We sell light camera aircraft to hobby users and small survey firms through about forty dealers, who also do the repairs. We want our own small quadcopter drone with a live pilot's view, which can also carry a small parcel.

1. **Market:** 2,000 a year at the cheap end. Between two solutions that both work, take the cheaper.
2. **Class and load:** 8-inch propellers. It carries 0.7 kg beneath it. Ready to fly with battery but no load, it weighs at most 1.7 kg.
3. **Lift:** at least 1.5 times the loaded weight steadily, and 3 times in short bursts.
4. **Battery:** our customers own six-cell lithium polymer packs: 22.2 V, 4.5 Ah, 140 × 48 × 48 mm, 640 g, with an XT60 plug. One pack must give 15 minutes of hovering with a light load.
5. **Size:** at most 530 × 480 mm over the turning propellers, and 170 mm high with the aerial on.
6. **Ground:** without a load it stands unaided on a 20° slope. It survives hard landings, taken as five times the loaded weight.
7. **Camera:** it takes the common 19 mm wide camera with M2 threads in its sides. The user sets the view by hand from level to at least 35° up, and it stays there.
8. **Radio:** 5.8 GHz video through a screw-on SMA aerial, and a 2.4 GHz control receiver.
9. **Safety:** plugging in the battery must never let a motor start. That needs a separate, deliberate act on the aircraft.
10. **Repair:** a dealer replaces any crash-damaged part with hand tools and a soldering iron.
11. **Weather:** outdoors in dry weather, 0 to 35 °C, landing on damp grass.

# The design

## What the lift and landing figures ask for

At the limits the aircraft weighs 1.7 + 0.7 = 2.4 kg, or 23.5 N.

- Steady lift: 1.5 × 23.5 / 4 = 8.8 N a rotor.
- Burst: 3 × 23.5 / 4 = 17.6 N a rotor.
- Hard landing: 5 × 23.5 ≈ 120 N, possibly on one foot.

## Fitting four discs round a battery

The pack is the largest lump. On top of the body it can be changed quickly and leaves the underside to the parcel, but there it stands at propeller height.

| Choice | Alternative | Why it loses |
|---|---|---|
| Rotors 270 mm apart across, 228 mm along | 228 mm square | The pack's rounded corner would be 100 mm from a rotor's axis, inside the 101.6 mm blade radius |
| 12 mm plywood between two thin plates | Moulded nylon arms | About twice the density at equal section, and two moulds some 150 mm long |
| | Carbon plate | Dearer, and it screens the aerials |
| A speed controller in each arm root | One four-motor board in the body | The same area, 4 × 39 × 18 mm, needs 97 mm at 29 mm wide. The 210 mm bay has 81 mm left beside flight controller, transmitter and capacitors |
| Keel with five ribs | Legs under the motors | Legs give the parcel no seat |

The chosen spacing leaves 18 mm between pack and disc, and 25 mm between front and rear discs. The plywood is at once spar, spacer and housing: its thickness makes a 12 mm deep bay for the electronics.

## Rotors

Each motor is a bought 2810 outrunner of 1,100 rpm/V. It drives its propeller directly and runs on two 5 × 11 × 5 mm bearings. At 8.7 mN·m/A, 17 A gives 0.15 N·m lasting and 40 A gives 0.35 N·m at peak.

I estimate 23 N a rotor at peak torque and 15,500 rpm, still to be tested. Thrust follows torque, so the lasting figure is 23 × 0.15 / 0.35 = 9.9 N, against the 8.8 N needed.

## An arm that also houses electronics

The arm narrows from two chords at the root to a 16.5 mm neck and a 29 mm motor pad. A pocket 7.5 mm deep, open below, covers the speed controller. The 4.5 mm roof over it ties the chords together.

The weakest section is at the pocket's outer end, 85 mm from the rotor. There 23 × 85 = 1,955 N·mm on about 340 mm³ gives 6 MPa, even if the plates carry nothing. Plywood bears several times that.

Plywood sheets vary by 0.5 mm, so no joint may depend on thickness:

- Each half lap with the side rails leaves 5.7 mm, 11.4 mm together, which closes even in an 11.5 mm sheet.
- Eighteen M3 bolts squeeze the plates onto whatever thickness arrives.
- Motor screws pass through 8 mm brass sleeves in 8.4 mm of wood. The washer first presses 0.4 mm into the wood, then meets the sleeve. This fixes how far the screw enters the motor.

## Skid and parcel cradle

The ribs stand 66 mm wide and touch the ground 31.5 mm from the middle. The mass centre is no higher than the pack's, 74 mm, so the aircraft tips beyond atan(31.5 / 74) = 23°. The ribs' V underside seats a parcel, and notches over the ribs take its ties.

The ribs enter the keel from above, so under a hanging parcel they rest wood on wood in the cross laps. Entering from below, they would hang on the epoxy alone: at 5 g that is 34 N, on about 480 mm² of glued face in one joint. A hard landing can crack that glue unseen, and the parcel would then fall. The end ribs keep only about 5.5 mm of wood between slot and tie notch, so the hard landing must also be tested on one of their feet.

## Plates, power and heat

The lower plate is itself the power board. Its copper takes the current to the four arm roots, and brass posts bring the controllers' heat into it. A separate wiring loom would add joints and still need a plate. The upper plate is plain laminate, because the receiver's aerial is tied to it and copper would detune it.

The XT60 sits in a cradle at the tail, with 12 AWG leads to the board. Three 18 AWG leads leave each motor, run along the neck under a cable tie, dive through the arm's window and follow a groove to their solder holes. A hook-and-loop keeper on the aerial's mast holds the battery leads at least 19 mm outside the disc.

A button under the body switches the gate drivers' supply through a latch that clears whenever the pack is pulled. The cap stands only 1.8 mm proud, so parcel ties pass under it.

## Camera nose

Two cheeks hold the camera on M2 screws. One screw a side is the pivot; the other runs in an arc slot that ends the travel at 0 and 40°. Friction holds the angle.

## Materials and processes at 2,000 a year

| Pieces | Material | Process | What it asks of the shape |
|---|---|---|---|
| 4 arms, 2 rails, tail block, keel, 5 ribs | Plywood | Routed, varnished | Rounded inside corners or corner reliefs |
| Power board, top plate, 4 speed controllers, flight controller | FR4 | Board house | Flat outlines, 1.6 mm |
| 4 propellers, 2 camera cheeks, plug holder | PA6-GF30 | Injection moulded | Draft on the hub and the plug holder's uprights; one cheek serves both sides |
| Battery pad | EPDM | Die cut | Plain outline |

Routing needs no moulds for the frame. The propellers' twisted blades justify one for each hand.

Motors, camera, radios, aerials, connectors, posts, sleeves, straps and screws are bought.

## Assembly and dealer repair

1. Fit controllers, radios and frame bolts to the power board.
2. Glue the ribs to the keel and screw it on from inside the bay.
3. Lower rails, finished arms and tail block over the bolts, and solder the motor leads from below.
4. Add the nose, top plate, plug holder and nuts.
5. Add aerials, pad, battery and propellers.

A broken arm draws out sideways after three bolts and three solder joints. Its speed controller has five screws and a plug, but an end rib's foot stands under two of the screws, so the skid must come off first. The skid comes off through four 6 mm tool holes in the top plate, with the battery and its straps removed and one of the XT60's leads pushed aside.

## Check against the brief

| Need | Verdict |
|---|---|
| Cheap, 2,000 a year | Not costed; bought parts, routing and moulds must be priced before release |
| 0.7 kg load | Lift suffices by estimate; not met until the feet are lengthened and spread, then to be tested |
| Mass ≤ 1.7 kg | 1.5 kg by estimate; to be weighed |
| Steady lift 1.5× | 4 × 9.9 / 21.6 = 1.8× by estimate; to be tested |
| Burst 3× | 4 × 23 / 21.6 = 4.3× by estimate; to be tested |
| Customers' pack | Size and plug met: 140 × 48 × 48 mm fits under the two straps, and the plug is an XT60; its leads must be about 130 mm long to reach through the keeper, which the buyer has to confirm |
| 15 min hover, light load | 80 % of 100 Wh at an estimated 270 W gives nearly 18 min; to be tested |
| 530 × 480 × 170 mm | Met: 473 × 431 × 146 mm; the longer feet may add up to 24 mm of height |
| 20° slope | Tipping met on the present feet: 23°; the longer ones must stand wide enough to keep it above 20°; grip on damp grass to be tested |
| Hard landing | To be tested |
| Camera to 35° | Range met: 0 to 40°; hold under vibration to be tested. The cheeks stand 19 mm apart, but the slot needs the camera's second thread 4.5 mm from the pivot, to be compared with the common makes |
| Radio | Both fitted; range to be tested |
| Safe plugging in | Provided by the latch; to be tested |
| Dealer repair | Met, except that a broken rib or keel means a whole new skid |
| Damp grass, 0 to 35 °C | Varnish and lacquer against damp; both to be tested, as must the heat of motors and controllers at 35 °C under steady lift |

Trade-offs I accept, except the first and the third, which stay open:

- There is only 10 mm under the keel and 8 mm under the ribs beside it, so the aircraft lands on any thicker parcel. On a narrow or round one it can tip with its propellers turning. The ribs' feet must straddle the largest parcel and reach below it; its size has to be agreed with the buyer within the 170 mm height limit. With the 24 mm left there, the aircraft would tip at atan(31.5 / (74 + 24)) = 18°, so the feet must also stand wider.
- There is no main fuse, because one blowing would stop all four motors in the air.
- The plug bears 60 A lasting, while full thrust draws an estimated 142 A. Firmware must limit anything over 60 A to 10 s. It isn't part of this model, and the plug's temperature after such a burst has to be measured; if it is too hot, the limit must be shortened or a larger plug agreed with the buyer.
- Firmware also gives the low-battery warning; nothing cuts a motor at low voltage.
- Motor leads have no plugs, so changing an arm needs the soldering iron.

The model that follows doesn't have the longer, wider feet yet. Its release waits for them.

design.py (build123d, millimetres) builds the pieces and their assembly, and ends with product, the parts list, where each made piece names the folder of its shop programs. Its other words: bodies: what moves as one, the first standing still; joins: how the copies of a body hold; joints: a tree, each at 0 in the pose drawn; holds_by: the pair that keeps a setting, or hand, or load; flexible: thin and springy; stops: copies that meet at the end of a range; cables: drawn only; order: each copy with the way it comes from, and how far; show: about six seconds of the product at work; in_place: wound, tied or threaded where it sits; yearly: how many are made in a year; spec: the ratings, loads, sizes and flows of such a product; drives: what moves each axis; tools: tool points with their payload; balances: it walks, flies, swims or balances. Part 1 of 2:

FILE: design.py
"""Plywood 8-inch FPV quadcopter. It stands on its ribs, nose toward -y; +x is its left."""
import math

from build123d import *


# ---- Layout
ROTOR_X, ROTOR_Y = 135, 114
PLY, BOARD = 12, 1.6
Z_PLATE = 30  # underside of the power board
Z_BAY = Z_PLATE + BOARD
Z_DECK = Z_BAY + PLY
Z_TOP = Z_DECK + BOARD
BODY_HALF, BAY_HALF = 25, 15
INSIDE_R, EDGE_R = 2.1, 1.5  # inside and outside corners of routed plywood
M3_CLEAR, M2_CLEAR = 3.4, 2.2
PLY_SCATTER = 0.5  # a sheet is up to this much thicker or thinner
LAP_PLAY = 0.3  # in laps and butts of routed plywood
LAP_T, CROSS_SLOT = PLY / 2 - LAP_PLAY, PLY + 2 * LAP_PLAY  # half laps suit the thinnest sheet, cross laps the thickest

# ---- Arm, in the quarter +x, +y
PAD_R, NECK_HALF, NECK_LENGTH, CHORD = 14.5, 8.25, 26, 8
SWEEP, FLARE = 6.5, 19  # outer and inner edge, degrees from x
NOSE_HALF, NOSE_Y, NOSE_R = 16, 118, 8
WINDOW_X, WINDOW_TIP_R = 63, 1.6
POCKET_X, POCKET_HALF, POCKET_ROOF = 50, 9.5, 4.5  # room of the speed controller; its roof ties the two chords together
GROOVE_DEPTH, GROOVE_Y, GROOVE_HALF, FUNNEL = 4, 100, 4, (58, 88.5)  # way of the motor leads; x where it widens and y that it widens to
REBATE_HALF, REBATE_DEPTH = 6, 6  # way of the camera and aerial leads
LAP_FROM, LAP_TO = 58, 70  # half lap with the side rail
MOTOR_PCD, RELIEF_D, SINK_D = 19, 6, 6.4  # motor face: four M3 on a 19 mm circle
SLEEVE_D, SLEEVE_HOLE, SLEEVE_LENGTH = 4.5, 4.6, 8  # takes a motor screw's preload and fixes how far its tip enters
PAD_SQUEEZE = 0.4  # tightened to 0.6 N m, a screw draws its washer this far into the plywood before it meets the sleeve
SINK_DEPTH = PLY - SLEEVE_LENGTH - PAD_SQUEEZE
TIE_AT = 19.6  # from the rotor's axis

# ---- Bolts that squeeze the plywood between the plates, at 0.4 N m
BOLT_HOLE = 3.2
ARM_BOLTS = [(55, 89), (20.5, 79.5), (13, 110)]
RAIL_X, RAIL_BOLT_Y = (BODY_HALF + BAY_HALF) / 2, 20
TAIL_BOLT = (11.5, 123)

# ---- Side rail and tail block
PORT_WIDTH, PORT_DEPTH = 14, 9  # USB port and air way
STRAP_Y, STRAP_WIDTH, STRAP_T, STRAP_WAY = 42, 20, 1.5, (22, 3)
STRAP_RAMP = (3, 1.5)  # length and fall of the lead-in at both ends of a strap's way
TAIL_HALF, TAIL_BASE_Y, TAIL_END_Y, TONGUE_HALF = 17, 128, 144, (9.5, 7)
AERIAL_Y, SMA_HOLE, JACK_WAY, JACK_DEPTH = 135, 6.6, 8.4, 8.5  # SMA bulkhead
JACK_WAY_END = AERIAL_Y + 0.7

# ---- Keel and ribs
KEEL_LENGTH, KEEL_DEPTH = 218, 20
KEEL_SCREWS, PILOT_D, PILOT_DEPTH = (-79.5, -36, 36, 79.5), 2, 16
DRIVER_WAY = 6  # over each keel screw, so that the skid is changed with the body closed
RIB_PITCH, RIB_HALF, RIB_TOP_HALF, RIB_NECK_Z, RIB_TIP_Z = 48, 33, 21, 19, 8
NOTCH_X, NOTCH_WIDTH, END_NOTCH, MIDDLE_NOTCH = 12, 6, 6, 3.5  # ways for parcel ties, which pass under the safety button
Z_KEEL = Z_PLATE - KEEL_DEPTH
Z_CROSS = Z_PLATE - KEEL_DEPTH / 2

# ---- Plates
LOWER_WING = [(BODY_HALF, 55, 3), (49, 63, 6), (56, 72, 8), (59.5, 84, 8), (59.5, 105.5, 1.5)]
UPPER_WING = [(BODY_HALF, 54, 3), (58, 67, 20), (80.5, 76, 3), (80.5, 90, 3), (59.5, 105.5, 3)]
WING_ROOT_Y, PRONG_IN, PRONG_Y, FORK_Y = 108, 10, 135, 111
PLATE_TAIL = [(19.5, WING_ROOT_Y, 2), (16.5, 133, 1), (13, 133, 1), (12.5, 128, 1), (6, 128, 1), (6, 122, 1)]
SLOT_FIRST, SLOT_PITCH, SLOT_LENGTH, SLOT_WIDTH, SLOT_ANGLE = (30, 67.5), 7.7, 13.5, 2.4, 60
LOWER_SLOTS, UPPER_SLOTS = 4, 7
LEAD_PADS, LEAD_HOLE, LEAD_WINDOW = [(-9, 69), (9, 69)], 3, (0, 72.5, 31, 13)  # battery plus and minus
BUTTON_AT, BUTTON_D, BUTTON_HEIGHT, BUTTON_TRAVEL = (-13.5, -65), 14, 1.8, 0.25

# ---- Speed controller, about its own middle, +x toward the motor
ESC_X, ESC_Y, ESC_LENGTH, ESC_WIDTH, ESC_LIFT = 27.5, 95.5, 39, 18, 3.5
SUPPLY_POSTS = [(3.5, -3), (3.5, 3)]  # plus and minus
PHASE_POSTS = [(16.5, k * 5) for k in (-1, 0, 1)]
PHASE_LEADS, PHASE_HOLE = [(x + 4.3, y) for x, y in PHASE_POSTS], 1.5  # where the motor's leads are soldered into the power board
POST_D, POST_SPIGOT, POST_HOLE = 4, (2.8, 1.4), 3  # M2 solder-in spacer
HEADER_X, HEADER_PITCH, HEADER_PIN, HEADER_HOLE, PIN_END = -16.5, 1.27, 0.4, 0.65, 2.3  # 1.27 mm header
HEADER_PINS = [(HEADER_X, k * HEADER_PITCH) for k in (1.5, 0.5, -0.5, -1.5)]

# ---- Flight controller and radios
FC_WIDTH, FC_LENGTH, FC_HOLES, GROMMET_HOLE, GROMMET_LIP = 29, 60, (20, 30.5), 4, 1.2
M3_NUT = 2.4
Z_FC = Z_BAY + M3_NUT + GROMMET_LIP
SOCKET_DEPTH, SOCKET_HEIGHT, PLUG_OUT, SH_PITCH = 4.25, 2.9, 2, 1  # JST SH
SOCKET_Y = FC_LENGTH / 2 - 0.5  # mouths of the flight controller's sockets
CAMERA_SOCKET_X, VIDEO_SOCKET_X, RADIO_SOCKET_X, HARNESS_X, HARNESS_Y = -7, 5, -8.5, 7, 50
VTX_SIZE, VTX_Y, RX_SIZE, RX_Y = (21, 31, 5), -59.5, (11, 18, 3.5), 54
CAP_D, CAP_LENGTH, CAP_Y, CAP_LEADS = 10, 16, 87.5, 5

# ---- Camera
CAMERA_Y, CAMERA_WIDTH, CAMERA_LENGTH, LOCK_R = -140, 19, 13, 4.5  # 19 mm micro camera, M2 brass inserts in its sides
LENS_NECK, LENS_HEAD = (8, 7), (14, 5.5)  # diameter, length
TILT, TILT_RANGE = 20, 40
LEAD_BOW = 8  # the camera's lead bows aside over the video transmitter, as slack for the tilt
Z_CAMERA = Z_BAY + PLY / 2
CHEEK_T, CHEEK_AHEAD, CHEEK_PLAY, GATE_ROOM = 3, 5, 0.1, 0.8
CHEEK_OUT = CAMERA_WIDTH / 2 + CHEEK_T
TAB_Y, TAB_LENGTH, TAB_T = 125, 6, 2
CLAMP_Y, CLAMP_RIB = 130.7, (1.4, 2.5)  # an M2 bolt between two ribs of each cheek draws the prongs onto it; width and height of a rib

# ---- Motor 2810, from its mounting face
BELL_D, BASE_D, BASE_T, SEAT_Z, SEAT_D = 34, 30, 4, 22.5, 13
STATOR_D, STATOR_Z, STACK, TEETH, POLES, AIR_GAP, MAGNET_T = 28, 6.8, 10, 12, 14, 0.25, 1.7
TUBE_D, YOKE_D, SHAFT_D, STUD = 13.5, 16.5, 5, 15.5
BEARING_D, BEARING_W, BEARING_Z = 11, 5, (2.6, 13.5)  # two 685 bearings
RING_Z = (6.3, 17.2)

# ---- Propeller 8 x 4.5, about the middle of its hub
HUB_D, HUB_T, HUB_BORE, BLADE_Z, BLADE_EDGE = 14, 8, 5.1, -1, 0.6  # seat for an M5 shaft
CONING, ROOT_R = 1, 0.8  # the blades rise so that their centrifugal pull offsets their lift; at top speed the root bears 17 MPa
GATE_WEB = 1  # closes the bore in the mould, so that one sprue on the axis fills the three blades alike; it is drilled out
BLADE = [  # radius, leading edge, trailing edge, pitch angle, thickness, share of it under the chord
    (4.5, 4.2, -4.9, 10, 4.4, 0.35), (15, 5.4, -6.4, 24, 4, 0.25), (25, 8, -11, 28, 3, 0.1), (35, 9, -13.7, 25, 2.4, 0), (45, 9.2, -14, 22, 2.1, 0), (55, 8.6, -12.8, 18, 1.9, 0),
    (65, 7.7, -11.2, 15.5, 1.7, 0), (75, 6.7, -9.4, 13.5, 1.5, 0), (85, 5.8, -7.5, 12, 1.4, 0), (95, 5, -5.7, 11, 1.3, 0), (101.5, 3.6, -4.2, 10, 1.2, 0)]
ROTORS = {  # side, end, turn seen from above, angle of one blade
    "front left": (1, -1, 1, 230), "front right": (-1, -1, -1, 160), "rear right": (-1, 1, 1, 219), "rear left": (1, 1, -1, 153)}

# ---- Battery, plug and aerials
BATTERY, BATTERY_Y, BATTERY_R, PAD, PAD_CORNER = (48, 140, 48), -4, 5, (32, 120, 5), 4
PAD_HOLES = [(0, y) for y in KEEL_SCREWS if abs(y) < PAD[1] / 2]
XT60, XT60_PITCH, XT60_GRIP = (15.6, 8.2), 7.2, 17  # XT60: section, pins, and what shows of the battery's half
XT60_TAIL, XT60_NOSE, FLANGE, FLANGE_PITCH = 12.5, 3.5, (27, 4), 20.5  # XT60E-M, from the face of its flange, which has two M2.5 nuts
HOLDER_AT, HOLDER_ANGLE, HOLDER_WALL, HOLDER_PLAY, M25_CLEAR = (-20.5, 134), -15, 3, 0.2, 2.7  # the holder is as wide as the flange
SPUR_TIP, SPUR_T = (-6, 21), 2.5  # guides the battery's plug in
POWER_D, POWER_BEND = 4.2, 13.5  # 12 AWG
KEEPER_WIDTH, KEEPER_T = 10, 1
DIPOLE_HALF, DIPOLE_BEND, STEM_D, STEM_LENGTH, STEM_R = 22, 40, 2.4, 14, 26
MAST_HEIGHT, MAST_D = 100, 4

UP = (Align.CENTER, Align.CENTER, Align.MIN)
DOWN = (Align.CENTER, Align.CENTER, Align.MAX)


def sin(angle):
    return math.sin(math.radians(angle))


def cos(angle):
    return math.cos(math.radians(angle))


def tan(angle):
    return math.tan(math.radians(angle))


def outline(corners, plane=Plane.XY):
    """A face through corners (x, y) or (x, y, radius)."""
    with BuildSketch() as face:
        Polygon(*[c[:2] for c in corners], align=None)
        for c in corners:
            if len(c) > 2:
                fillet(face.vertices().sort_by_distance((*c[:2], 0))[0], c[2])
    return plane * face.sketch


def both_sides(half):
    """The corners of a half at +x, and their mirror image."""
    return half + [(-c[0], *c[1:]) for c in reversed(half) if c[0]]


def quarters(points):
    return [(side * x, end * y) for x, y in points for side, end, *_ in ROTORS.values()]


def neck(along, across=0):
    """A point of the arm, from the rotor's axis: along the neck toward the root, and across it toward the outer edge."""
    return ROTOR_X - along * cos(SWEEP) - across * sin(SWEEP), ROTOR_Y - along * sin(SWEEP) + across * cos(SWEEP)


def outer_edge(x, inset=0):
    return ROTOR_Y + (x - ROTOR_X) * tan(SWEEP) + (NECK_HALF - inset) / cos(SWEEP)


def inner_edge(x, inset=0):
    x0, y0 = neck(NECK_LENGTH, -NECK_HALF)
    return y0 + (x - x0) * tan(FLARE) + inset / cos(FLARE)


def slot_centre(k):
    return SLOT_FIRST[0] + k * SLOT_PITCH * cos(FLARE), SLOT_FIRST[1] + k * SLOT_PITCH * sin(FLARE)


def on_esc(side, end, point):
    """Where a point of a speed controller lies in the aircraft."""
    return side * (ESC_X + point[0]), end * ESC_Y + side * point[1]


MOTOR_SCREWS = [neck(a * MOTOR_PCD / 2 * cos(45), b * MOTOR_PCD / 2 * sin(45)) for a in (1, -1) for b in (1, -1)]
TAIL_BOLTS = [(side * TAIL_BOLT[0], TAIL_BOLT[1]) for side in (1, -1)]
BOLTS = quarters(ARM_BOLTS) + quarters([(RAIL_X, RAIL_BOLT_Y)]) + TAIL_BOLTS
HOLDER_BOLTS = [(-ARM_BOLTS[2][0], ARM_BOLTS[2][1]), TAIL_BOLTS[1]]
CHEEK_BOLTS = [(side * (CHEEK_OUT + M2_CLEAR / 2), -CLAMP_Y) for side in (1, -1)]
STACK_SCREWS = quarters([(FC_HOLES[0] / 2, FC_HOLES[1] / 2)])
TERMINALS, SIGNAL_PINS, MOTOR_JOINTS = ([on_esc(side, end, p) for side, end, *_ in ROTORS.values() for p in points] for points in (SUPPLY_POSTS + PHASE_POSTS, HEADER_PINS, PHASE_LEADS))
GROOVE = [(POCKET_X - 3, FUNNEL[1]), (FUNNEL[0], GROOVE_Y - GROOVE_HALF), (WINDOW_X + 3, GROOVE_Y - GROOVE_HALF), (WINDOW_X + 3, GROOVE_Y + GROOVE_HALF), (POCKET_X - 3, GROOVE_Y + GROOVE_HALF)]


# ================================================================ Plywood
def arm_outline():
    with BuildSketch() as shape:
        add(outline([
            (LAP_PLAY / 2, ESC_Y + POCKET_HALF), (BAY_HALF, ESC_Y + POCKET_HALF, INSIDE_R),
            (BAY_HALF, LAP_FROM), (BODY_HALF, LAP_FROM), (BODY_HALF, inner_edge(BODY_HALF), 3), (*neck(NECK_LENGTH, -NECK_HALF), 20),
            neck(0, -NECK_HALF), neck(0, NECK_HALF), (NOSE_HALF, outer_edge(NOSE_HALF), NOSE_R), (NOSE_HALF, NOSE_Y), (LAP_PLAY / 2, NOSE_Y)]))
        with Locations(neck(0)):
            Circle(PAD_R)
        fillet([shape.vertices().sort_by_distance((*neck(math.sqrt(PAD_R**2 - NECK_HALF**2), side * NECK_HALF), 0))[0] for side in (1, -1)], 4)
    return shape.sketch


def arm_window():
    tip = WINDOW_X + (outer_edge(WINDOW_X, CHORD) - inner_edge(WINDOW_X, CHORD)) / (tan(FLARE) - tan(SWEEP))
    return outline([(WINDOW_X, inner_edge(WINDOW_X, CHORD), WINDOW_TIP_R), (tip, outer_edge(tip, CHORD), WINDOW_TIP_R), (WINDOW_X, outer_edge(WINDOW_X, CHORD), WINDOW_TIP_R)])


def make_arm():
    """Rear left and front right arm: two chords that meet at the motor pad."""
    with BuildPart() as arm:
        extrude(arm_outline(), amount=PLY, dir=(0, 0, 1))
        extrude(arm_window(), amount=PLY, dir=(0, 0, 1), mode=Mode.SUBTRACT)
        with BuildSketch():
            with Locations((0, ESC_Y)):
                RectangleRounded(2 * POCKET_X, 2 * POCKET_HALF, INSIDE_R)
        extrude(amount=PLY - POCKET_ROOF, mode=Mode.SUBTRACT)
        extrude(outline(GROOVE), amount=GROOVE_DEPTH, dir=(0, 0, 1), mode=Mode.SUBTRACT)
        with Locations((0, FORK_Y)):
            Box(2 * REBATE_HALF, 20, REBATE_DEPTH, align=UP, mode=Mode.SUBTRACT)
        with Locations((RAIL_X, LAP_TO - 10)):
            Box(20, 20, PLY - LAP_T, align=UP, mode=Mode.SUBTRACT)
        with Locations(*ARM_BOLTS):
            Hole(BOLT_HOLE / 2)
        with Locations(neck(0)):
            Hole(RELIEF_D / 2)
        with Locations(*MOTOR_SCREWS):
            Hole(SLEEVE_HOLE / 2)
            Cylinder(SINK_D / 2, SINK_DEPTH, align=UP, mode=Mode.SUBTRACT)
    return arm.part


def make_mirrored_arm():
    """Front left and rear right arm."""
    with BuildPart() as arm:
        add(make_arm())
        mirror(about=Plane.YZ, mode=Mode.REPLACE)
    return arm.part


def make_side_rail():
    half, floor = (BODY_HALF - BAY_HALF) / 2, PLY - STRAP_WAY[1]
    way = both_sides([(half - STRAP_RAMP[0], floor), (half, floor - STRAP_RAMP[1]), (half, PLY)])
    with BuildPart() as rail:
        Box(2 * half, 2 * (LAP_TO - LAP_PLAY), PLY, align=UP)
        with Locations((0, LAP_FROM - LAP_PLAY + 10, PLY), (0, LAP_PLAY - LAP_FROM - 10, PLY)):
            Box(20, 20, PLY - LAP_T, align=DOWN, mode=Mode.SUBTRACT)
        for end in (1, -1):
            extrude(outline(way, Plane.XZ.offset(end * STRAP_Y)), amount=STRAP_WAY[0] / 2, both=True, mode=Mode.SUBTRACT)
        with Locations((0, 0, PLY)):
            Box(20, PORT_WIDTH, PORT_DEPTH, align=DOWN, mode=Mode.SUBTRACT)
        with Locations((0, RAIL_BOLT_Y), (0, -RAIL_BOLT_Y)):
            Hole(BOLT_HOLE / 2)
    return rail.part


def tail_outline():
    return outline(both_sides([(TAIL_HALF, NOSE_Y + LAP_PLAY), (TAIL_HALF - 0.5, TAIL_BASE_Y, EDGE_R), (TONGUE_HALF[0], TAIL_BASE_Y, INSIDE_R), (TONGUE_HALF[1], TAIL_END_Y, EDGE_R)]))


def make_tail_block():
    """Carries the video aerial's bulkhead jack."""
    with BuildPart() as block:
        extrude(tail_outline(), amount=PLY, dir=(0, 0, 1))
        with BuildSketch():
            SlotCenterPoint((0, NOSE_Y), (0, JACK_WAY_END), JACK_WAY)
        extrude(amount=JACK_DEPTH, mode=Mode.SUBTRACT)
        with Locations((0, AERIAL_Y)):
            Hole(SMA_HOLE / 2)
        with Locations(*TAIL_BOLTS):
            Hole(BOLT_HOLE / 2)
    return block.part


def cross_lap(way):
    """The slot of a cross lap, open upward (1) or downward (-1), with reliefs in its corners."""
    half, step = CROSS_SLOT / 2, INSIDE_R * cos(45) - 0.1
    with BuildSketch() as slot:
        with Locations((0, way * KEEL_DEPTH / 2)):
            Rectangle(2 * half, KEEL_DEPTH)
        with Locations((half - step, way * step), (step - half, way * step)):
            Circle(INSIDE_R)
    return slot.sketch


def keel_outline():
    with BuildSketch() as shape:
        RectangleRounded(KEEL_LENGTH, KEEL_DEPTH, EDGE_R)
        with GridLocations(RIB_PITCH, 0, 5, 1):
            add(cross_lap(1), mode=Mode.SUBTRACT)
    return shape.sketch


def make_keel():
    """Drawn flat, as it lies in the sheet: x along it, y upward."""
    with BuildPart() as keel:
        extrude(keel_outline(), amount=PLY / 2, both=True)
        with Locations(*[Plane((at, KEEL_DEPTH / 2, 0), z_dir=(0, 1, 0)) for at in KEEL_SCREWS]):
            Hole(PILOT_D / 2, PILOT_DEPTH)
    return keel.part


def rib_outline(notch):
    with BuildSketch() as shape:
        add(outline(both_sides([(0, Z_KEEL), (RIB_HALF, -0.6, EDGE_R), (RIB_HALF, RIB_TIP_Z, EDGE_R), (RIB_TOP_HALF, RIB_NECK_Z, 3), (RIB_TOP_HALF, Z_PLATE)])))
        with Locations((NOTCH_X, Z_PLATE), (-NOTCH_X, Z_PLATE)):
            RectangleRounded(NOTCH_WIDTH, 2 * notch, INSIDE_R, mode=Mode.SUBTRACT)
        with Locations((0, Z_CROSS)):  # open downward, so that the rib hangs on the keel
            add(cross_lap(-1), mode=Mode.SUBTRACT)
    return shape.sketch


def make_end_rib():
    with BuildPart() as rib:
        extrude(rib_outline(END_NOTCH), amount=PLY / 2, both=True)
    return rib.part


def make_middle_rib():
    with BuildPart() as rib:
        extrude(rib_outline(MIDDLE_NOTCH), amount=PLY / 2, both=True)
    return rib.part


# ================================================================ Boards
def plate_outline(wing, slots):
    """Both plates: a fork for the camera cheeks, four slotted wings and a forked tail."""
    notch = CAMERA_WIDTH / 2 + TAB_T + 2 * CHEEK_PLAY
    nose = [(PRONG_IN, FORK_Y, 1), (PRONG_IN, TAB_Y - TAB_LENGTH / 2), (notch, TAB_Y - TAB_LENGTH / 2, 0.5), (notch, TAB_Y + TAB_LENGTH / 2, 0.5),
            (PRONG_IN, TAB_Y + TAB_LENGTH / 2), (PRONG_IN, PRONG_Y), (NOSE_HALF, PRONG_Y, 2), (NOSE_HALF, WING_ROOT_Y, 2)]
    with BuildSketch() as shape:
        add(outline(both_sides([(x, -y, *r) for x, y, *r in nose + wing[::-1]] + wing + PLATE_TAIL)))
        for side, end, *_ in ROTORS.values():
            with Locations(*[(side * x, end * y) for x, y in map(slot_centre, range(slots))]):
                SlotOverall(SLOT_LENGTH, SLOT_WIDTH, rotation=side * end * SLOT_ANGLE, mode=Mode.SUBTRACT)
    return shape.sketch


def power_board_outline():
    return plate_outline(LOWER_WING, LOWER_SLOTS)


def make_power_board():
    """The lower plate: it takes the battery's current to the four speed controllers, and their heat to the air."""
    with BuildPart() as board:
        extrude(power_board_outline(), amount=BOARD, dir=(0, 0, 1))
        with Locations(*BOLTS, *STACK_SCREWS, *[(0, y) for y in KEEL_SCREWS]):
            Hole(M3_CLEAR / 2)
        with Locations(*TERMINALS, *CHEEK_BOLTS):
            Hole(M2_CLEAR / 2)
        with Locations(*MOTOR_JOINTS):
            Hole(PHASE_HOLE / 2)
        with Locations(*SIGNAL_PINS):
            Hole(HEADER_HOLE / 2)
        with Locations(*LEAD_PADS):
            Hole(LEAD_HOLE / 2)
    return board.part


def top_plate_outline():
    with BuildSketch() as shape:
        add(plate_outline(UPPER_WING, UPPER_SLOTS))
        with Locations(LEAD_WINDOW[:2]):
            RectangleRounded(*LEAD_WINDOW[2:], 2, mode=Mode.SUBTRACT)
        with Locations(*[(0, y) for y in KEEL_SCREWS]):
            Circle(DRIVER_WAY / 2, mode=Mode.SUBTRACT)
    return shape.sketch


def make_top_plate():
    with BuildPart() as plate:
        extrude(top_plate_outline(), amount=BOARD, dir=(0, 0, 1))
        with Locations(*BOLTS):
            Hole(M3_CLEAR / 2)
        with Locations(*CHEEK_BOLTS):
            Hole(M2_CLEAR / 2)
    return plate.part


def make_speed_controller():
    with BuildPart() as board:
        with BuildSketch():
            RectangleRounded(ESC_LENGTH, ESC_WIDTH, 1)
        extrude(amount=BOARD)
        with Locations(*SUPPLY_POSTS, *PHASE_POSTS):
            Hole(POST_HOLE / 2)
        with Locations(*HEADER_PINS):
            Hole(HEADER_HOLE / 2)
    return board.part


def make_flight_controller():
    with BuildPart() as board:
        with BuildSketch():
            RectangleRounded(FC_WIDTH, FC_LENGTH, 1.5)
        extrude(amount=BOARD)
        with Locations(*STACK_SCREWS):
            Hole(GROMMET_HOLE / 2)
    return board.part


# ================================================================ Mouldings and pad
def chord_z(radius, across, pitch):
    return BLADE_Z + radius * tan(CONING) + across * tan(pitch)


def blade_section(radius, lead, trail, pitch, thickness, belly):
    """An aerofoil with a land at both edges; flat underneath, except toward the root."""
    def face(way, share):
        stations = [(lead + (trail - lead) * along, rise) for along, rise in ((0, 0), (0.1, 0.62), (0.32, 1), (0.65, 0.7), (1, 0))]
        return [(across, chord_z(radius, across, pitch) + way * (BLADE_EDGE / 2 + share * rise * (thickness - BLADE_EDGE))) for across, rise in stations]

    upper, lower = face(1, 1 - belly), face(-1, belly)
    with BuildSketch(Plane.YZ.offset(radius)) as section:
        with BuildLine():
            Spline(*upper)
            Line(upper[-1], lower[-1])
            Spline(*lower[::-1])
            Line(lower[0], upper[0])
        make_face()
    return section.sketch.face()


def make_ccw_propeller():
    """Turns anticlockwise, seen from above. Each is balanced by scraping its heavy blade, which is not a step here"""
    with BuildPart() as blade:
        loft([blade_section(*row) for row in BLADE])
    with BuildPart() as propeller:
        with BuildSketch(Plane.XZ.rotated((0, 0, 60))):  # the hub is barrelled about the parting, for draft
            with BuildLine():
                Polyline((HUB_D / 2 - 0.07, -HUB_T / 2), (0, -HUB_T / 2), (0, HUB_T / 2), (HUB_D / 2 - 0.2, HUB_T / 2))
                ThreePointArc((HUB_D / 2 - 0.2, HUB_T / 2), (HUB_D / 2, BLADE_Z), (HUB_D / 2 - 0.07, -HUB_T / 2))
            make_face()
        revolve(axis=Axis.Z)
        with PolarLocations(0, 3):
            add(blade.part)
        fillet([e for e in propeller.edges().filter_by(GeomType.BSPLINE) if all(math.hypot((e @ t).X, (e @ t).Y) < HUB_D / 2 + 0.1 for t in (0, 1))], ROOT_R)
        Hole(HUB_BORE / 2)
        with BuildSketch(Plane.XY.offset(-HUB_T / 2)):  # the hub is cored between the blades
            with PolarLocations(0, 3):
                SlotArc(Edge.make_circle(4.7, start_angle=35, end_angle=85), 1.7)
        extrude(amount=5.5, taper=1, mode=Mode.SUBTRACT)
    return propeller.part


def make_cw_propeller():
    with BuildPart() as propeller:
        add(make_ccw_propeller())
        mirror(about=Plane.XZ, mode=Mode.REPLACE)
    return propeller.part


def make_camera_cheek():
    """About the tilt axis, x rearward, z toward the camera. Its arc slot ends the tilt; turned over, it serves the other side."""
    low, high, tab = PLY / 2, PLY / 2 + BOARD, -CAMERA_Y - TAB_Y
    shoulder, half = -CAMERA_Y - PRONG_Y - 2 * CHEEK_PLAY, TAB_LENGTH / 2 - 2 * CHEEK_PLAY
    top = [(-CHEEK_AHEAD, high, 2.5), (shoulder, high, 0.5), (shoulder, low), (tab - half, low), (tab - half, high, 0.5), (tab + half, high, 0.5),
           (tab + half, low), (-CAMERA_Y - NOSE_Y - GATE_ROOM, low, 0.5)]
    play = math.degrees((M2_CLEAR - 2) / 2 / LOCK_R)
    with BuildPart() as cheek:
        with BuildSketch():
            add(outline(top + [(x, -y, *r) for x, y, *r in reversed(top)]))
            Circle(M2_CLEAR / 2, mode=Mode.SUBTRACT)
            SlotArc(Edge.make_circle(LOCK_R, start_angle=play - TILT_RANGE / 2, end_angle=TILT_RANGE / 2 - play), M2_CLEAR, mode=Mode.SUBTRACT)
            with Locations((tab, 0)):
                Circle(M3_CLEAR / 2, mode=Mode.SUBTRACT)
        extrude(amount=CHEEK_T / 2, both=True)
        with Locations(*[(tab, way * (low + BOARD), CHEEK_T / 2 - TAB_T) for way in (1, -1)]):  # thin tabs leave the plates' prongs their width
            Box(TAB_LENGTH, 2 * BOARD, CHEEK_T, align=DOWN, mode=Mode.SUBTRACT)
        with Locations((-CAMERA_Y - CLAMP_Y, 0, -CHEEK_T / 2)):
            with GridLocations(M2_CLEAR + CLAMP_RIB[0], 0, 2, 1):
                Box(CLAMP_RIB[0], PLY, CLAMP_RIB[1], align=DOWN)
    return cheek.part


def xt60_section(grow=0, plane=Plane.XZ):
    """The XT60's keyed outline."""
    x, z = XT60[0] / 2 + grow, XT60[1] / 2 + grow
    return outline([(-x, -z, 0.6), (x - 2.5, -z, 0.6), (x, 2.5 - z, 0.6), (x, z - 2.5, 0.6), (x - 2.5, z, 0.6), (-x, z, 0.6)], plane)


HOLDER = Location((*HOLDER_AT, Z_TOP), (0, 0, HOLDER_ANGLE))
PLUG_Z = HOLDER_WALL + XT60[1] / 2
FLANGE_NUTS = [FLANGE_PITCH / 2, -FLANGE_PITCH / 2]
HOLDER_HOLES = [(HOLDER.inverse() * Pos(x, y, Z_TOP)).position for x, y in HOLDER_BOLTS]


def make_plug_holder():
    """An open cradle on two of the frame's bolts. The XT60E drops in with its leads on; its flange is screwed to two uprights, against which it is pulled."""
    (front, rear), half, gap = HOLDER_HOLES, FLANGE[0] / 2, XT60[0] / 2 + HOLDER_PLAY
    floor = [(half, HOLDER_WALL), (half, 0), (rear.X + 5, rear.Y + 3, 3), (front.X + 4.5, front.Y - 4.5, 3), (front.X - 4.5, front.Y - 4.5, 4),
             (-gap, -XT60_TAIL - 2, 4), (-half, -1, 2), (-half, HOLDER_WALL)]
    with BuildPart() as holder:
        extrude(outline(floor), amount=HOLDER_WALL, dir=(0, 0, 1))
        extrude(outline([(-half, HOLDER_WALL), (0, HOLDER_WALL), (*SPUR_TIP, 1.5)]), amount=SPUR_T, dir=(0, 0, 1))
        with BuildSketch(Plane.XY.offset(HOLDER_WALL)):
            with Locations(*[(side * (half + gap) / 2, HOLDER_WALL / 2) for side in (1, -1)]):
                Rectangle(half - gap, HOLDER_WALL)
        extrude(amount=XT60[1], taper=0.5)
        with Locations(front, rear):
            Hole(M3_CLEAR / 2)
        with Locations(*[Plane((x, 0, PLUG_Z), z_dir=(0, 1, 0)) for x in FLANGE_NUTS]):
            Hole(M25_CLEAR / 2)
    return holder.part


def make_battery_pad():
    with BuildPart() as pad:
        with BuildSketch():
            RectangleRounded(*PAD[:2], PAD_CORNER)
            with Locations(*PAD_HOLES):
                Circle(DRIVER_WAY / 2, mode=Mode.SUBTRACT)
        extrude(amount=PAD[2])
    return pad.part


# ================================================================ Bought: motor
def ring(inner_d, outer_d, z0, z1):
    with BuildPart() as part:
        with Locations((0, 0, z0)):
            Cylinder(outer_d / 2, z1 - z0, align=UP)
            Cylinder(inner_d / 2, z1 - z0, align=UP, mode=Mode.SUBTRACT)
    return part.part


def make_motor_base():
    top = BEARING_Z[1] + BEARING_W
    with BuildPart() as base:
        Cylinder(BASE_D / 2, BASE_T, align=UP)
        chamfer(base.edges().group_by(Axis.Z)[-1], 1.5)
        with BuildSketch():  # air ways; the leads leave by the fourth side
            with PolarLocations(11, 3, -90, 270):
                SlotOverall(8, 4.4, rotation=90)
        extrude(amount=BASE_T, mode=Mode.SUBTRACT)
        Cylinder(TUBE_D / 2, top, align=UP)
        Cylinder(TUBE_D / 2 + 0.7, STATOR_Z, align=UP)
        with PolarLocations(MOTOR_PCD / 2, 4, 45):
            Hole(1.5)
        Hole(BEARING_D / 2 - 1)
        Cylinder(BEARING_D / 2, BEARING_Z[0] + BEARING_W, align=UP, mode=Mode.SUBTRACT)
        with Locations((0, 0, top)):
            Hole(BEARING_D / 2, BEARING_W)
    return base.part


def make_motor_stator():
    with BuildPart() as stator:
        with BuildSketch(Plane.XY.offset(STATOR_Z)):
            Circle(STATOR_D / 2)
            Circle(STATOR_D / 2 - 0.9, mode=Mode.SUBTRACT)
            with PolarLocations(STATOR_D / 2, TEETH, 180 / TEETH):
                Rectangle(3, 1.6, mode=Mode.SUBTRACT)
            with PolarLocations((STATOR_D + YOKE_D) / 4 - 0.5, TEETH):
                Rectangle((STATOR_D - YOKE_D) / 2, 2)
            Circle(YOKE_D / 2)
            Circle(TUBE_D / 2, mode=Mode.SUBTRACT)
        extrude(amount=STACK)
    return stator.part


def make_motor_winding():
    """Twelve coils, and the ring of leads that joins them."""
    with BuildPart() as winding:
        with BuildSketch(Plane.YZ.offset(YOKE_D / 2 + 0.2)) as section:
            with Locations((0, STATOR_Z + STACK / 2)):
                RectangleRounded(4.2, STACK + 3.6, 1.8)
                Rectangle(2, STACK, mode=Mode.SUBTRACT)
        coil = extrude(section.sketch, amount=4.4, mode=Mode.PRIVATE)
        with PolarLocations(0, TEETH):
            add(coil)
        add(ring(YOKE_D + 2, YOKE_D + 5, STATOR_Z - 2.4, STATOR_Z - 1.2))
    return winding.part


def make_motor_bearing_outer():
    return ring(7.1, BEARING_D, 0, BEARING_W)


def make_motor_bearing_inner():
    return ring(SHAFT_D, 6.9, 0, BEARING_W)


def make_motor_flux_ring():
    return ring(STATOR_D + 2 * (AIR_GAP + MAGNET_T), BELL_D, *RING_Z)


def make_motor_magnet():
    with BuildPart() as magnet:
        with BuildSketch(Plane.XZ):
            with Locations((STATOR_D / 2 + AIR_GAP, STATOR_Z)):
                Rectangle(MAGNET_T, STACK, align=(Align.MIN, Align.MIN))
        revolve(axis=Axis.Z, revolution_arc=0.8 * 360 / POLES)
    return magnet.part


def make_motor_bell():
    rim, hub = RING_Z[1], BEARING_Z[1] + BEARING_W
    with BuildPart() as bell:
        with BuildSketch(Plane.XZ):
            Polygon((SHAFT_D / 2, hub), (3.4, hub), (3.4, hub + 0.7), (13.5, hub + 0.7), (15, rim), (BELL_D / 2, rim), (BELL_D / 2, rim + 0.6), (BELL_D / 2 - 2.2, rim + 3),
                    (SEAT_D / 2, SEAT_Z - 1), (SEAT_D / 2, SEAT_Z), (SHAFT_D / 2, SEAT_Z), align=None)
        revolve(axis=Axis.Z)
        with PolarLocations(0, 6):  # windows between six spokes
            add(extrude(outline([(7.5, -2, 1), (14, -5.8, 1.5), (14.6, 0, 8), (14, 5.8, 1.5), (7.5, 2, 1)]), amount=SEAT_Z, dir=(0, 0, 1), mode=Mode.PRIVATE), mode=Mode.SUBTRACT)
    return bell.part


def make_motor_shaft():
    with BuildPart() as shaft:
        with Locations((0, 0, BEARING_Z[0])):
            Cylinder(SHAFT_D / 2, SEAT_Z + STUD - BEARING_Z[0], align=UP)
            Cylinder(1.5, 6, align=UP, mode=Mode.SUBTRACT)
        chamfer(shaft.edges().group_by(Axis.Z)[-1], 0.5)
    return shaft.part


def make_motor_shaft_screw():
    """With its washer; it keeps the bell on."""
    with BuildPart() as screw:
        with Locations((0, 0, BEARING_Z[0])):
            Cylinder(1.5, 5, align=UP)
            Cylinder(3.4, 0.5, align=DOWN)
            Cylinder(2.7, 2, align=DOWN)
        with BuildSketch():
            RegularPolygon(1, 6, major_radius=False)
        extrude(amount=1.8, mode=Mode.SUBTRACT)
    return screw.part


# ================================================================ Bought: electrics
def make_camera():
    """About the tilt axis, looking toward -y."""
    front = Plane.XZ.offset(CAMERA_LENGTH / 2)
    with BuildPart() as camera:
        Box(CAMERA_WIDTH, CAMERA_LENGTH, CAMERA_WIDTH)
        chamfer(camera.faces().sort_by(Axis.Y)[0].edges(), 3)
        fillet(camera.edges().filter_by(Axis.Y), 1.2)
        with Locations(front):
            Cylinder(LENS_NECK[0] / 2, LENS_NECK[1], align=UP)
            Cylinder(LENS_NECK[0] / 2 + 1.5, 1.5, align=UP)
        with Locations(front.offset(LENS_NECK[1])):
            Cylinder(LENS_HEAD[0] / 2, LENS_HEAD[1], align=UP)
        chamfer(camera.edges().filter_by(GeomType.CIRCLE).filter_by(lambda e: e.radius > 6), 0.7)
        with Locations(front.offset(LENS_NECK[1] + LENS_HEAD[1])):
            Hole(5, 1)
        with Locations(*[Plane((side * CAMERA_WIDTH / 2, *at), z_dir=(side, 0, 0)) for side in (1, -1) for at in CAMERA_THREADS]):
            Hole(1, 4)
    return camera.part


CAMERA_THREADS = [(0, 0), (LOCK_R * cos(TILT_RANGE / 2), LOCK_R * sin(TILT_RANGE / 2))]


def make_camera_lens():
    with BuildPart() as lens:
        with BuildSketch(Plane.XY):
            with BuildLine():
                Polyline((4.95, -0.2), (4.95, 0), (0, 0), (0, -1.4))
                RadiusArc((0, -1.4), (4.95, -0.2), -10.8)
            make_face()
        revolve(axis=Axis.Y)
    return lens.part


def make_camera_plug():
    with BuildPart() as plug:
        Box(8, 3, 3.2, align=(Align.CENTER, Align.MIN, Align.CENTER))
    return plug.part


def socket(ways):
    """A JST SH socket with its plug in it; the mouth is at y = 0 and looks toward +y."""
    with BuildPart() as part:
        Box(ways * SH_PITCH + 2, SOCKET_DEPTH, SOCKET_HEIGHT, align=(Align.CENTER, Align.MAX, Align.MIN))
        with Locations((0, 0, SOCKET_HEIGHT / 2)):
            Box(ways * SH_PITCH + 1, PLUG_OUT, 2, align=(Align.CENTER, Align.MIN, Align.CENTER))
    return part.part


def make_harness_socket():
    return socket(8)


def make_radio_socket():
    return socket(4)


def make_camera_socket():
    return socket(3)


def make_signal_header():
    """From the speed controller's underside."""
    with BuildPart() as header:
        Box(2, len(HEADER_PINS) * HEADER_PITCH, 1, align=DOWN)
        with Locations(*[(0, y, PIN_END) for _, y in HEADER_PINS]):
            Box(HEADER_PIN, HEADER_PIN, 2 * PIN_END + 1, align=DOWN)
    return header.part


def make_signal_socket():
    with BuildPart() as part:
        Box(2, len(HEADER_PINS) * HEADER_PITCH + 0.4, 2.1, align=UP)
        with Locations(*[(0, y) for _, y in HEADER_PINS]):
            Box(HEADER_PIN, HEADER_PIN, PIN_END, align=DOWN)
        with Locations(*[(0, y, 0.1) for _, y in HEADER_PINS]):
            Box(HEADER_PIN + 0.1, HEADER_PIN + 0.1, 2, align=UP, mode=Mode.SUBTRACT)
    return part.part


def make_terminal_post():
    """Soldered into the speed controller and screwed onto a land of the power board, it carries current and heat."""
    with BuildPart() as post:
        Cylinder(POST_D / 2, ESC_LIFT, align=DOWN)
        Cylinder(POST_SPIGOT[0] / 2, POST_SPIGOT[1], align=UP)
        Hole(1)
    return post.part


def make_capacitor():
    """Lying along +y from its lead end, the leads bent down on their pads."""
    with BuildPart() as capacitor:
        with Locations(Plane((0, 0, CAP_D / 2), z_dir=(0, 1, 0))):
            Cylinder(CAP_D / 2, CAP_LENGTH, align=UP)
        fillet(capacitor.edges().filter_by(GeomType.CIRCLE), 0.8)
        for side in (1, -1):
            lead = outline([(0, 5.3), (-1.3, 5.3), (-1.3, 0.6), (-3, 0.6), (-3, 0), (-0.7, 0), (-0.7, 4.7), (0, 4.7)], Plane.YZ.offset(side * CAP_LEADS / 2))
            extrude(lead, amount=0.3, both=True)
    return capacitor.part


def make_button_body():
    with BuildPart() as body:
        Box(5.2, 5.2, 0.8, align=UP)
        with GridLocations(5.8, 3.7, 2, 2):
            Box(1, 0.5, 0.2, align=UP)
        with Locations((0, 0, 0.8)):
            Hole(1.1, 0.6)
    return body.part


def make_button_cap():
    """Flat, so that ties and fingers pass over it; two lamps on the board shine through it."""
    with BuildPart() as cap:
        with Locations((0, 0, BUTTON_HEIGHT)):
            Cylinder(BUTTON_D / 2, BUTTON_HEIGHT - 0.4, align=DOWN)
        fillet(cap.edges().group_by(Axis.Z)[-1], 0.6)
        Cylinder(BUTTON_D / 2 - 0.7, 1.15, align=UP, mode=Mode.SUBTRACT)
        with Locations((0, 0, 0.2 + BUTTON_TRAVEL)):
            Cylinder(1, 1, align=UP)
    return cap.part


def make_video_transmitter():
    with BuildPart() as unit:
        Box(*VTX_SIZE, align=UP)
        fillet(unit.edges().filter_by(Axis.Z), 1.5)
        with Locations((0, -3, VTX_SIZE[2])):
            with GridLocations(2.6, 0, 7, 1):
                Box(1.3, VTX_SIZE[1] - 6, 1.5, align=DOWN, mode=Mode.SUBTRACT)
    return unit.part


def make_receiver():
    with BuildPart() as unit:
        Box(*RX_SIZE, align=UP)
        fillet(unit.edges().filter_by(Axis.Y), 1)
    return unit.part


def make_aerial_jack():
    """SMA bulkhead jack, from the face that bears under the tail block's floor."""
    with BuildPart() as jack:
        Cylinder(3.175, 11, align=UP)
        with BuildSketch():
            RegularPolygon(4, 6, major_radius=False, rotation=30)
        extrude(amount=-2)
        Box(6, 6, 8, align=DOWN)
        with Locations(Plane((0, 0, -5.5), z_dir=(0, -1, 0))):
            Cylinder(1.6, 9, align=UP)
    return jack.part


def make_aerial_nut():
    return nut(6.35, 8, 1.8)


def make_video_aerial():
    with BuildPart() as aerial:
        with BuildSketch(Plane.XZ):
            add(outline([(0, 8), (2.8, 8), (2.8, 16), (MAST_D / 2, 18), (MAST_D / 2, MAST_HEIGHT - 26), (8, MAST_HEIGHT - 20, 2), (8, MAST_HEIGHT, 3), (0, MAST_HEIGHT)]))
        revolve(axis=Axis.Z)
        with BuildSketch():
            RegularPolygon(4, 6, major_radius=False)
        extrude(amount=8)
        Cylinder(3.175, 5, align=UP, mode=Mode.SUBTRACT)
    return aerial.part


def make_dipole():
    """The receiver's T aerial, from the place where it is tied; its stem runs along +x and curves."""
    with BuildPart() as dipole:
        with BuildLine() as stem:
            Line((-4, 0), (STEM_LENGTH - 8, 0))
            JernArc((STEM_LENGTH - 8, 0), (1, 0), STEM_R, -DIPOLE_BEND)
        with BuildSketch(Plane.YZ.offset(-4)):
            Circle(STEM_D / 2)
        sweep(path=stem.line)
        with Locations(Location((STEM_LENGTH - 8 + STEM_R * sin(DIPOLE_BEND), STEM_R * (cos(DIPOLE_BEND) - 1)), (0, 0, -DIPOLE_BEND))):
            Box(6, 9, 3.4)
            Cylinder(0.7, 2 * DIPOLE_HALF, rotation=(90, 0, 0))
    return dipole.part


def make_power_plug():
    """The aircraft's half, with its flange and its two pins."""
    mouth = Plane.XZ.offset(-XT60_NOSE)
    with BuildPart() as plug:
        extrude(xt60_section(0, mouth), amount=XT60_NOSE + XT60_TAIL, dir=(0, -1, 0))
        with BuildSketch(Plane.XZ):
            RectangleRounded(FLANGE[0], XT60[1], 2.5)
            with Locations(*[(x, 0) for x in FLANGE_NUTS]):
                Circle(1.25, mode=Mode.SUBTRACT)
        extrude(amount=FLANGE[1])
        extrude(xt60_section(-1, mouth), amount=8, dir=(0, -1, 0), mode=Mode.SUBTRACT)
        with Locations(*[Plane((side * XT60_PITCH / 2, XT60_NOSE - 8, 0), z_dir=(0, 1, 0)) for side in (1, -1)]):
            Cylinder(1.75, 6.5, align=UP)
    return plug.part


def make_battery_plug():
    with BuildPart() as plug:
        extrude(xt60_section(), amount=XT60_GRIP, dir=(0, 1, 0))
        extrude(xt60_section(-1.05), amount=7.5, dir=(0, -1, 0))
        with Locations(*[Plane((side * XT60_PITCH / 2, -7.5, 0), z_dir=(0, 1, 0)) for side in (1, -1)]):
            Cylinder(1.75, 7, align=UP, mode=Mode.SUBTRACT)
        with Locations(*[(0, y, z * XT60[1] / 2) for y in (2, 4, 6) for z in (1, -1)]):  # finger grips
            Box(9, 1, 0.8, mode=Mode.SUBTRACT)
    return plug.part


def make_battery():
    with BuildPart() as battery:
        Box(*BATTERY, align=UP)
        fillet(battery.edges(), BATTERY_R)
    return battery.part


# ================================================================ Bought: straps and fasteners
def band(corners, thickness, width):
    """A closed band round the corners (x, z), along y."""
    with BuildPart() as part:
        with BuildSketch(Plane.XZ):
            inside = add(outline(corners))
            offset(amount=thickness)
            add(inside, mode=Mode.SUBTRACT)
        extrude(amount=width / 2, both=True)
    return part.part


def make_battery_strap():
    top = BOARD + PAD[2] + BATTERY[2]
    with BuildPart() as strap:
        add(band(both_sides([(BODY_HALF, 0), (BODY_HALF, BOARD), (BATTERY[0] / 2, top - 20), (BATTERY[0] / 2, top, BATTERY_R)]), STRAP_T, STRAP_WIDTH))
        with Locations((0, 0, top + STRAP_T)):
            Box(30, STRAP_WIDTH, STRAP_T, align=UP)  # hook-and-loop overlap
        with Locations((-14, 0, top + 0.5)):
            Box(6, STRAP_WIDTH + 5, 3.2, align=UP)  # buckle
    return strap.part


LEAD_D = 2.2  # 18 AWG


def make_arm_tie():
    with BuildPart() as tie:
        add(band(both_sides([(NECK_HALF, 0), (NECK_HALF, PLY), (1.5 * LEAD_D, PLY + LEAD_D + 0.2)]), 1.1, 3.6))
        with Locations((NECK_HALF, 0, PLY - 3.5)):
            Box(4.4, 6, 6.2, align=(Align.MIN, Align.CENTER, Align.CENTER))
    return tie.part


def make_aerial_tie():
    half = (SLOT_PITCH * sin(SLOT_ANGLE - FLARE) - SLOT_WIDTH) / 2
    with BuildPart() as tie:
        add(band(both_sides([(half, -BOARD), (half, STEM_D, 1.2)]), 1, 2.5))
        with Locations((0, 0, STEM_D + 0.5)):
            Box(4.6, 4.4, 3.4, align=UP)
    return tie.part


KEPT_X = [-MAST_D / 2 - 1.5 * KEEPER_T - k * (POWER_D + 0.1) for k in (1.5, 0.5)]  # the battery's leads, beside the aerial's mast


def make_lead_keeper():
    """Wound once round the video aerial's mast and once round the battery's leads, which it keeps out of the propeller"""
    with BuildPart() as keeper:
        Cylinder(MAST_D / 2 + KEEPER_T, KEEPER_WIDTH)
        with BuildSketch(Plane.XZ):
            with Locations((sum(KEPT_X) / 2, 0)):
                SlotCenterToCenter(KEPT_X[1] - KEPT_X[0], POWER_D + 2 * KEEPER_T + 1)
                SlotCenterToCenter(KEPT_X[1] - KEPT_X[0], POWER_D + 0.2, mode=Mode.SUBTRACT)
        extrude(amount=KEEPER_WIDTH / 2, both=True)
        Hole(MAST_D / 2)
    return keeper.part


def shank(d, length):
    with BuildPart() as part:
        Cylinder(d / 2, length, align=DOWN)
        chamfer(part.edges().group_by(Axis.Z)[0], 0.12 * d)
    return part.part


def button_screw(length):
    """ISO 7380 M3."""
    with BuildPart() as screw:
        with BuildSketch(Plane.XZ):
            with BuildLine():
                Polyline((1.2, 1.65), (0, 1.65), (0, 0), (2.85, 0), (2.85, 0.25))
                RadiusArc((2.85, 0.25), (1.2, 1.65), -3)
            make_face()
        revolve(axis=Axis.Z)
        add(shank(3, length))
        with BuildSketch(Plane.XY.offset(1.65)):
            RegularPolygon(1, 6, major_radius=False)
        extrude(amount=-1.05, mode=Mode.SUBTRACT)
    return screw.part


def cap_screw(d, length, head, key):
    """ISO 4762."""
    with BuildPart() as screw:
        Cylinder(head / 2, d, align=UP)
        add(shank(d, length))
        with BuildSketch(Plane.XY.offset(d)):
            RegularPolygon(key / 2, 6, major_radius=False)
        extrude(amount=-0.55 * d, mode=Mode.SUBTRACT)
    return screw.part


def make_frame_bolt():
    return button_screw(18)


def make_holder_bolt():
    return button_screw(22)


def make_cheek_screw():
    return button_screw(8)


def make_motor_screw():
    return button_screw(12)


def make_camera_screw():
    return cap_screw(2, 6, 3.8, 1.5)


def make_cheek_bolt():
    return cap_screw(2, 18, 3.8, 1.5)


def make_plug_screw():
    return cap_screw(2.5, 8, 4.5, 2)


def make_terminal_screw():
    """ISO 7045 M2."""
    with BuildPart() as screw:
        Cylinder(2, 1.6, align=UP)
        fillet(screw.edges().group_by(Axis.Z)[-1], 0.9)
        add(shank(2, 6))
        with Locations((0, 0, 1.6)):
            Box(2, 0.5, 1, align=DOWN, mode=Mode.SUBTRACT)
            Box(0.5, 2, 1, align=DOWN, mode=Mode.SUBTRACT)
    return screw.part


def make_keel_screw():
    with BuildPart() as screw:
        Cylinder(2.8, 2.2, align=UP)
        fillet(screw.edges().group_by(Axis.Z)[-1], 1.2)
        Cylinder(1.45, 13.5, align=DOWN)
        with Locations((0, 0, -13.5)):
            Cone(0.3, 1.45, 2.5, align=DOWN)
        with Locations((0, 0, 2.2)):
            Box(3, 0.7, 1.3, align=DOWN, mode=Mode.SUBTRACT)
            Box(0.7, 3, 1.3, align=DOWN, mode=Mode.SUBTRACT)
    return screw.part


def nut(d, flats, height):
    with BuildPart() as part:
        with BuildSketch():
            RegularPolygon(flats / 2, 6, major_radius=False)
            Circle(d / 2, mode=Mode.SUBTRACT)
        extrude(amount=height)
    return part.part


def make_stack_nut():
    return nut(3, 5.5, M3_NUT)


def make_frame_nut():
    return nut(3, 5.5, M3_NUT)


def make_cheek_nut():
    return nut(2, 4, 1.6)

def make_stack_lock_nut():
    with BuildPart() as part:
        add(nut(3, 5.5, M3_NUT))
        with Locations((0, 0, M3_NUT)):
            Cone(2.6, 2.2, 1.6, align=UP)
        Hole(1.5)
    return part.part


def make_propeller_nut():
    with BuildPart() as part:
        add(nut(SHAFT_D, 8, 4.7))
        with Locations((0, 0, 4.7)):
            Cone(3.75, 3.2, 1.5, align=UP)
        Hole(SHAFT_D / 2)
    return part.part


def make_motor_washer():
    return ring(3.2, 6, 0, 0.5)


def make_holder_washer():
    return ring(3.2, 7, 0, 0.5)


def make_motor_sleeve():
    return ring(3.2, SLEEVE_D, -SLEEVE_LENGTH, 0)


def make_camera_spacer():
    return ring(3, 5, -CAMERA_WIDTH / 2, CAMERA_WIDTH / 2)


def make_grommet():
    with BuildPart() as grommet:
        add(ring(3, 6, -GROMMET_LIP, BOARD + GROMMET_LIP))
        add(ring(GROMMET_HOLE, 6, 0, BOARD), mode=Mode.SUBTRACT)
    return grommet.part


# ================================================================ Places
FLIP = Rot(180, 0, 0)
MOTORS = [Pos(side * ROTOR_X, end * ROTOR_Y, Z_DECK) * Rot(0, 0, 90 - side * (90 - end * SWEEP)) for side, end, *_ in ROTORS.values()]
BELLS = [Pos(side * ROTOR_X, end * ROTOR_Y, Z_DECK) * Rot(0, 0, blade) for side, end, _, blade in ROTORS.values()]
HUBS = [bell * Pos(0, 0, SEAT_Z + HUB_T / 2) for bell in BELLS]
ESCS = [Pos(side * ESC_X, end * ESC_Y, Z_BAY + ESC_LIFT) * Rot(0, 0, 90 - 90 * side) for side, end, *_ in ROTORS.values()]
PADS = [Pos(side * x, end * y, Z_BAY + SINK_DEPTH) * FLIP for side, end, *_ in ROTORS.values() for x, y in MOTOR_SCREWS]
TIES = [motor * Pos(-TIE_AT, 0, -PLY) * Rot(0, 0, -90 * side * end) for motor, (side, end, *_) in zip(MOTORS, ROTORS.values())]
CAMERA = Pos(0, CAMERA_Y, Z_CAMERA) * Rot(-TILT, 0, 0)
PLUG = HOLDER * Pos(0, 0, PLUG_Z)
BUTTON = Pos(*BUTTON_AT, Z_PLATE) * Rot(0, 0, 90) * FLIP
DIPOLE = Pos(-slot_centre(5.5)[0], slot_centre(5.5)[1], Z_TOP) * Rot(0, 0, -SLOT_ANGLE)
FRAME_BOLTS = [p for p in BOLTS if p not in HOLDER_BOLTS]
Z_SOCKET, Z_POWER = Z_FC + BOARD, Z_TOP + PLUG_Z
Z_KEEPER = Z_POWER + 2 * POWER_BEND

if __name__ == "__main__":
    arm, mirrored_arm, side_rail, end_rib, middle_rib = make_arm(), make_mirrored_arm(), make_side_rail(), make_end_rib(), make_middle_rib()
    controller, post, header, capacitor, cheek = make_speed_controller(), make_terminal_post(), make_signal_header(), make_capacitor(), make_camera_cheek()
    ccw_propeller, cw_propeller, propeller_nut, magnet = make_ccw_propeller(), make_cw_propeller(), make_propeller_nut(), make_motor_magnet()
    base, stator, winding, outer_ring, inner_ring = make_motor_base(), make_motor_stator(), make_motor_winding(), make_motor_bearing_outer(), make_motor_bearing_inner()
    flux_ring, bell, shaft, shaft_screw = make_motor_flux_ring(), make_motor_bell(), make_motor_shaft(), make_motor_shaft_screw()
    frame_bolt, cheek_screw, motor_screw, camera_screw, keel_screw = make_frame_bolt(), make_cheek_screw(), make_motor_screw(), make_camera_screw(), make_keel_screw()
    holder_bolt, cheek_bolt, plug_screw, terminal_screw = make_holder_bolt(), make_cheek_bolt(), make_plug_screw(), make_terminal_screw()
    sleeve, washer, stack_nut, grommet, arm_tie, strap = make_motor_sleeve(), make_motor_washer(), make_stack_nut(), make_grommet(), make_arm_tie(), make_battery_strap()
    lock_nut, frame_nut, cheek_nut, holder_washer = make_stack_lock_nut(), make_frame_nut(), make_cheek_nut(), make_holder_washer()
    harness_socket, radio_socket, signal_socket = make_harness_socket(), make_radio_socket(), make_signal_socket()
    assembly = Compound(children=[
        Pos(0, 0, Z_PLATE) * make_power_board(),  # Power board-1
        Pos(0, 0, Z_DECK) * make_top_plate(),  # Top plate-1
        *[Pos(0, 0, Z_BAY) * Rot(0, 0, turn) * arm for turn in (180, 0)],  # Arm
        *[Pos(0, 0, Z_BAY) * Rot(0, 0, turn) * mirrored_arm for turn in (180, 0)],  # Mirrored arm
        *[Pos(side * RAIL_X, 0, Z_BAY) * side_rail for side in (1, -1)],  # Side rail
        Pos(0, 0, Z_BAY) * make_tail_block(),  # Tail block-1
        Location(Plane((0, 0, Z_CROSS), (0, 1, 0), (1, 0, 0))) * make_keel(),  # Keel-1
        *[Pos(0, k * RIB_PITCH) * Rot(90, 0, 0) * end_rib for k in (-2, 2)],  # End rib
        *[Pos(0, k * RIB_PITCH) * Rot(90, 0, 0) * middle_rib for k in (-1, 0, 1)],  # Middle rib
        *[Pos(0, y, Z_BAY) * keel_screw for y in KEEL_SCREWS],  # Keel screw
        *[Pos(x, y, Z_PLATE) * FLIP * frame_bolt for x, y in FRAME_BOLTS],  # Frame bolt, thread lock
        *[Pos(x, y, Z_TOP + (HOLDER_WALL + 0.5) * ((x, y) in HOLDER_BOLTS)) * frame_nut for x, y in FRAME_BOLTS + HOLDER_BOLTS],  # Frame nut
        *[place * base for place in MOTORS],  # Motor base
        *[place * stator for place in MOTORS],  # Motor stator
        *[place * winding for place in MOTORS],  # Motor winding
        *[place * Pos(0, 0, z) * outer_ring for place in MOTORS for z in BEARING_Z],  # Motor bearing outer ring
        *[place * Pos(0, 0, z) * inner_ring for place in BELLS for z in BEARING_Z],  # Motor bearing inner ring
        *[place * flux_ring for place in BELLS],  # Motor rotor ring
        *[place * Rot(0, 0, k * 360 / POLES) * magnet for place in BELLS for k in range(POLES)],  # Motor magnet
        *[place * bell for place in BELLS],  # Motor bell
        *[place * shaft for place in BELLS],  # Motor shaft
        *[place * shaft_screw for place in BELLS],  # Motor shaft screw
        *[place * Pos(0, 0, -PAD_SQUEEZE) * sleeve for place in PADS],  # Motor sleeve
        *[place * washer for place in PADS],  # Motor washer
        *[place * Pos(0, 0, 0.5) * motor_screw for place in PADS],  # Motor screw, thread lock
        *[place * ccw_propeller for place in HUBS[0::2]],  # CCW propeller
        *[place * cw_propeller for place in HUBS[1::2]],  # CW propeller
        *[place * Pos(0, 0, HUB_T / 2) * propeller_nut for place in HUBS],  # Propeller nut
        *[place * arm_tie for place in TIES],  # Arm tie
        *[place * controller for place in ESCS],  # Speed controller
        *[Pos(x, y, Z_BAY + ESC_LIFT) * post for x, y in TERMINALS],  # Terminal post
        *[Pos(x, y, Z_PLATE) * FLIP * terminal_screw for x, y in TERMINALS],  # Terminal screw, thread lock
        *[place * Pos(HEADER_X, 0) * header for place in ESCS],  # Signal header
        *[place * Pos(HEADER_X, 0, -ESC_LIFT) * signal_socket for place in ESCS],  # Signal socket
        *[Pos(0, 0, Z_BAY) * Rot(0, 0, turn) * Pos(0, CAP_Y) * capacitor for turn in (180, 0)],  # Capacitor
        BUTTON * make_button_body(),  # Safety switch-1
        BUTTON * make_button_cap(),  # Safety button-1
        Pos(0, 0, Z_FC) * make_flight_controller(),  # Flight controller-1
        *[Pos(x, y, Z_FC) * grommet for x, y in STACK_SCREWS],  # Grommet
        *[Pos(x, y, Z_PLATE) * FLIP * motor_screw for x, y in STACK_SCREWS],  # Stack screw, thread lock
        *[Pos(x, y, Z_BAY) * stack_nut for x, y in STACK_SCREWS],  # Stack nut
        *[Pos(x, y, Z_SOCKET + GROMMET_LIP) * lock_nut for x, y in STACK_SCREWS],  # Stack lock nut
        Pos(HARNESS_X, HARNESS_Y, Z_BAY) * Rot(0, 0, 180) * harness_socket,  # Harness socket-1
        Pos(HARNESS_X, SOCKET_Y, Z_SOCKET) * harness_socket,  # Harness socket-2
        Pos(RADIO_SOCKET_X, SOCKET_Y, Z_SOCKET) * radio_socket,  # Radio socket-1
        Pos(VIDEO_SOCKET_X, -SOCKET_Y, Z_SOCKET) * Rot(0, 0, 180) * radio_socket,  # Radio socket-2
        Pos(CAMERA_SOCKET_X, -SOCKET_Y, Z_SOCKET) * Rot(0, 0, 180) * make_camera_socket(),  # Camera socket-1
        Pos(0, VTX_Y, Z_BAY) * make_video_transmitter(),  # Video transmitter-1
        Pos(RADIO_SOCKET_X, RX_Y, Z_BAY) * make_receiver(),  # Receiver-1
        *[Location(Plane((side * (CHEEK_OUT - CHEEK_T / 2), CAMERA_Y, Z_CAMERA), (0, 1, 0), (-side, 0, 0))) * cheek for side in (1, -1)],  # Camera cheek
        Pos(0, -TAB_Y, Z_CAMERA) * Rot(0, 90, 0) * make_camera_spacer(),  # Camera spacer-1
        *[Pos(side * CHEEK_OUT, -TAB_Y, Z_CAMERA) * Rot(0, side * 90, 0) * cheek_screw for side in (1, -1)],  # Cheek screw, thread lock
        *[Pos(x, y, Z_PLATE) * FLIP * cheek_bolt for x, y in CHEEK_BOLTS],  # Cheek bolt, thread lock
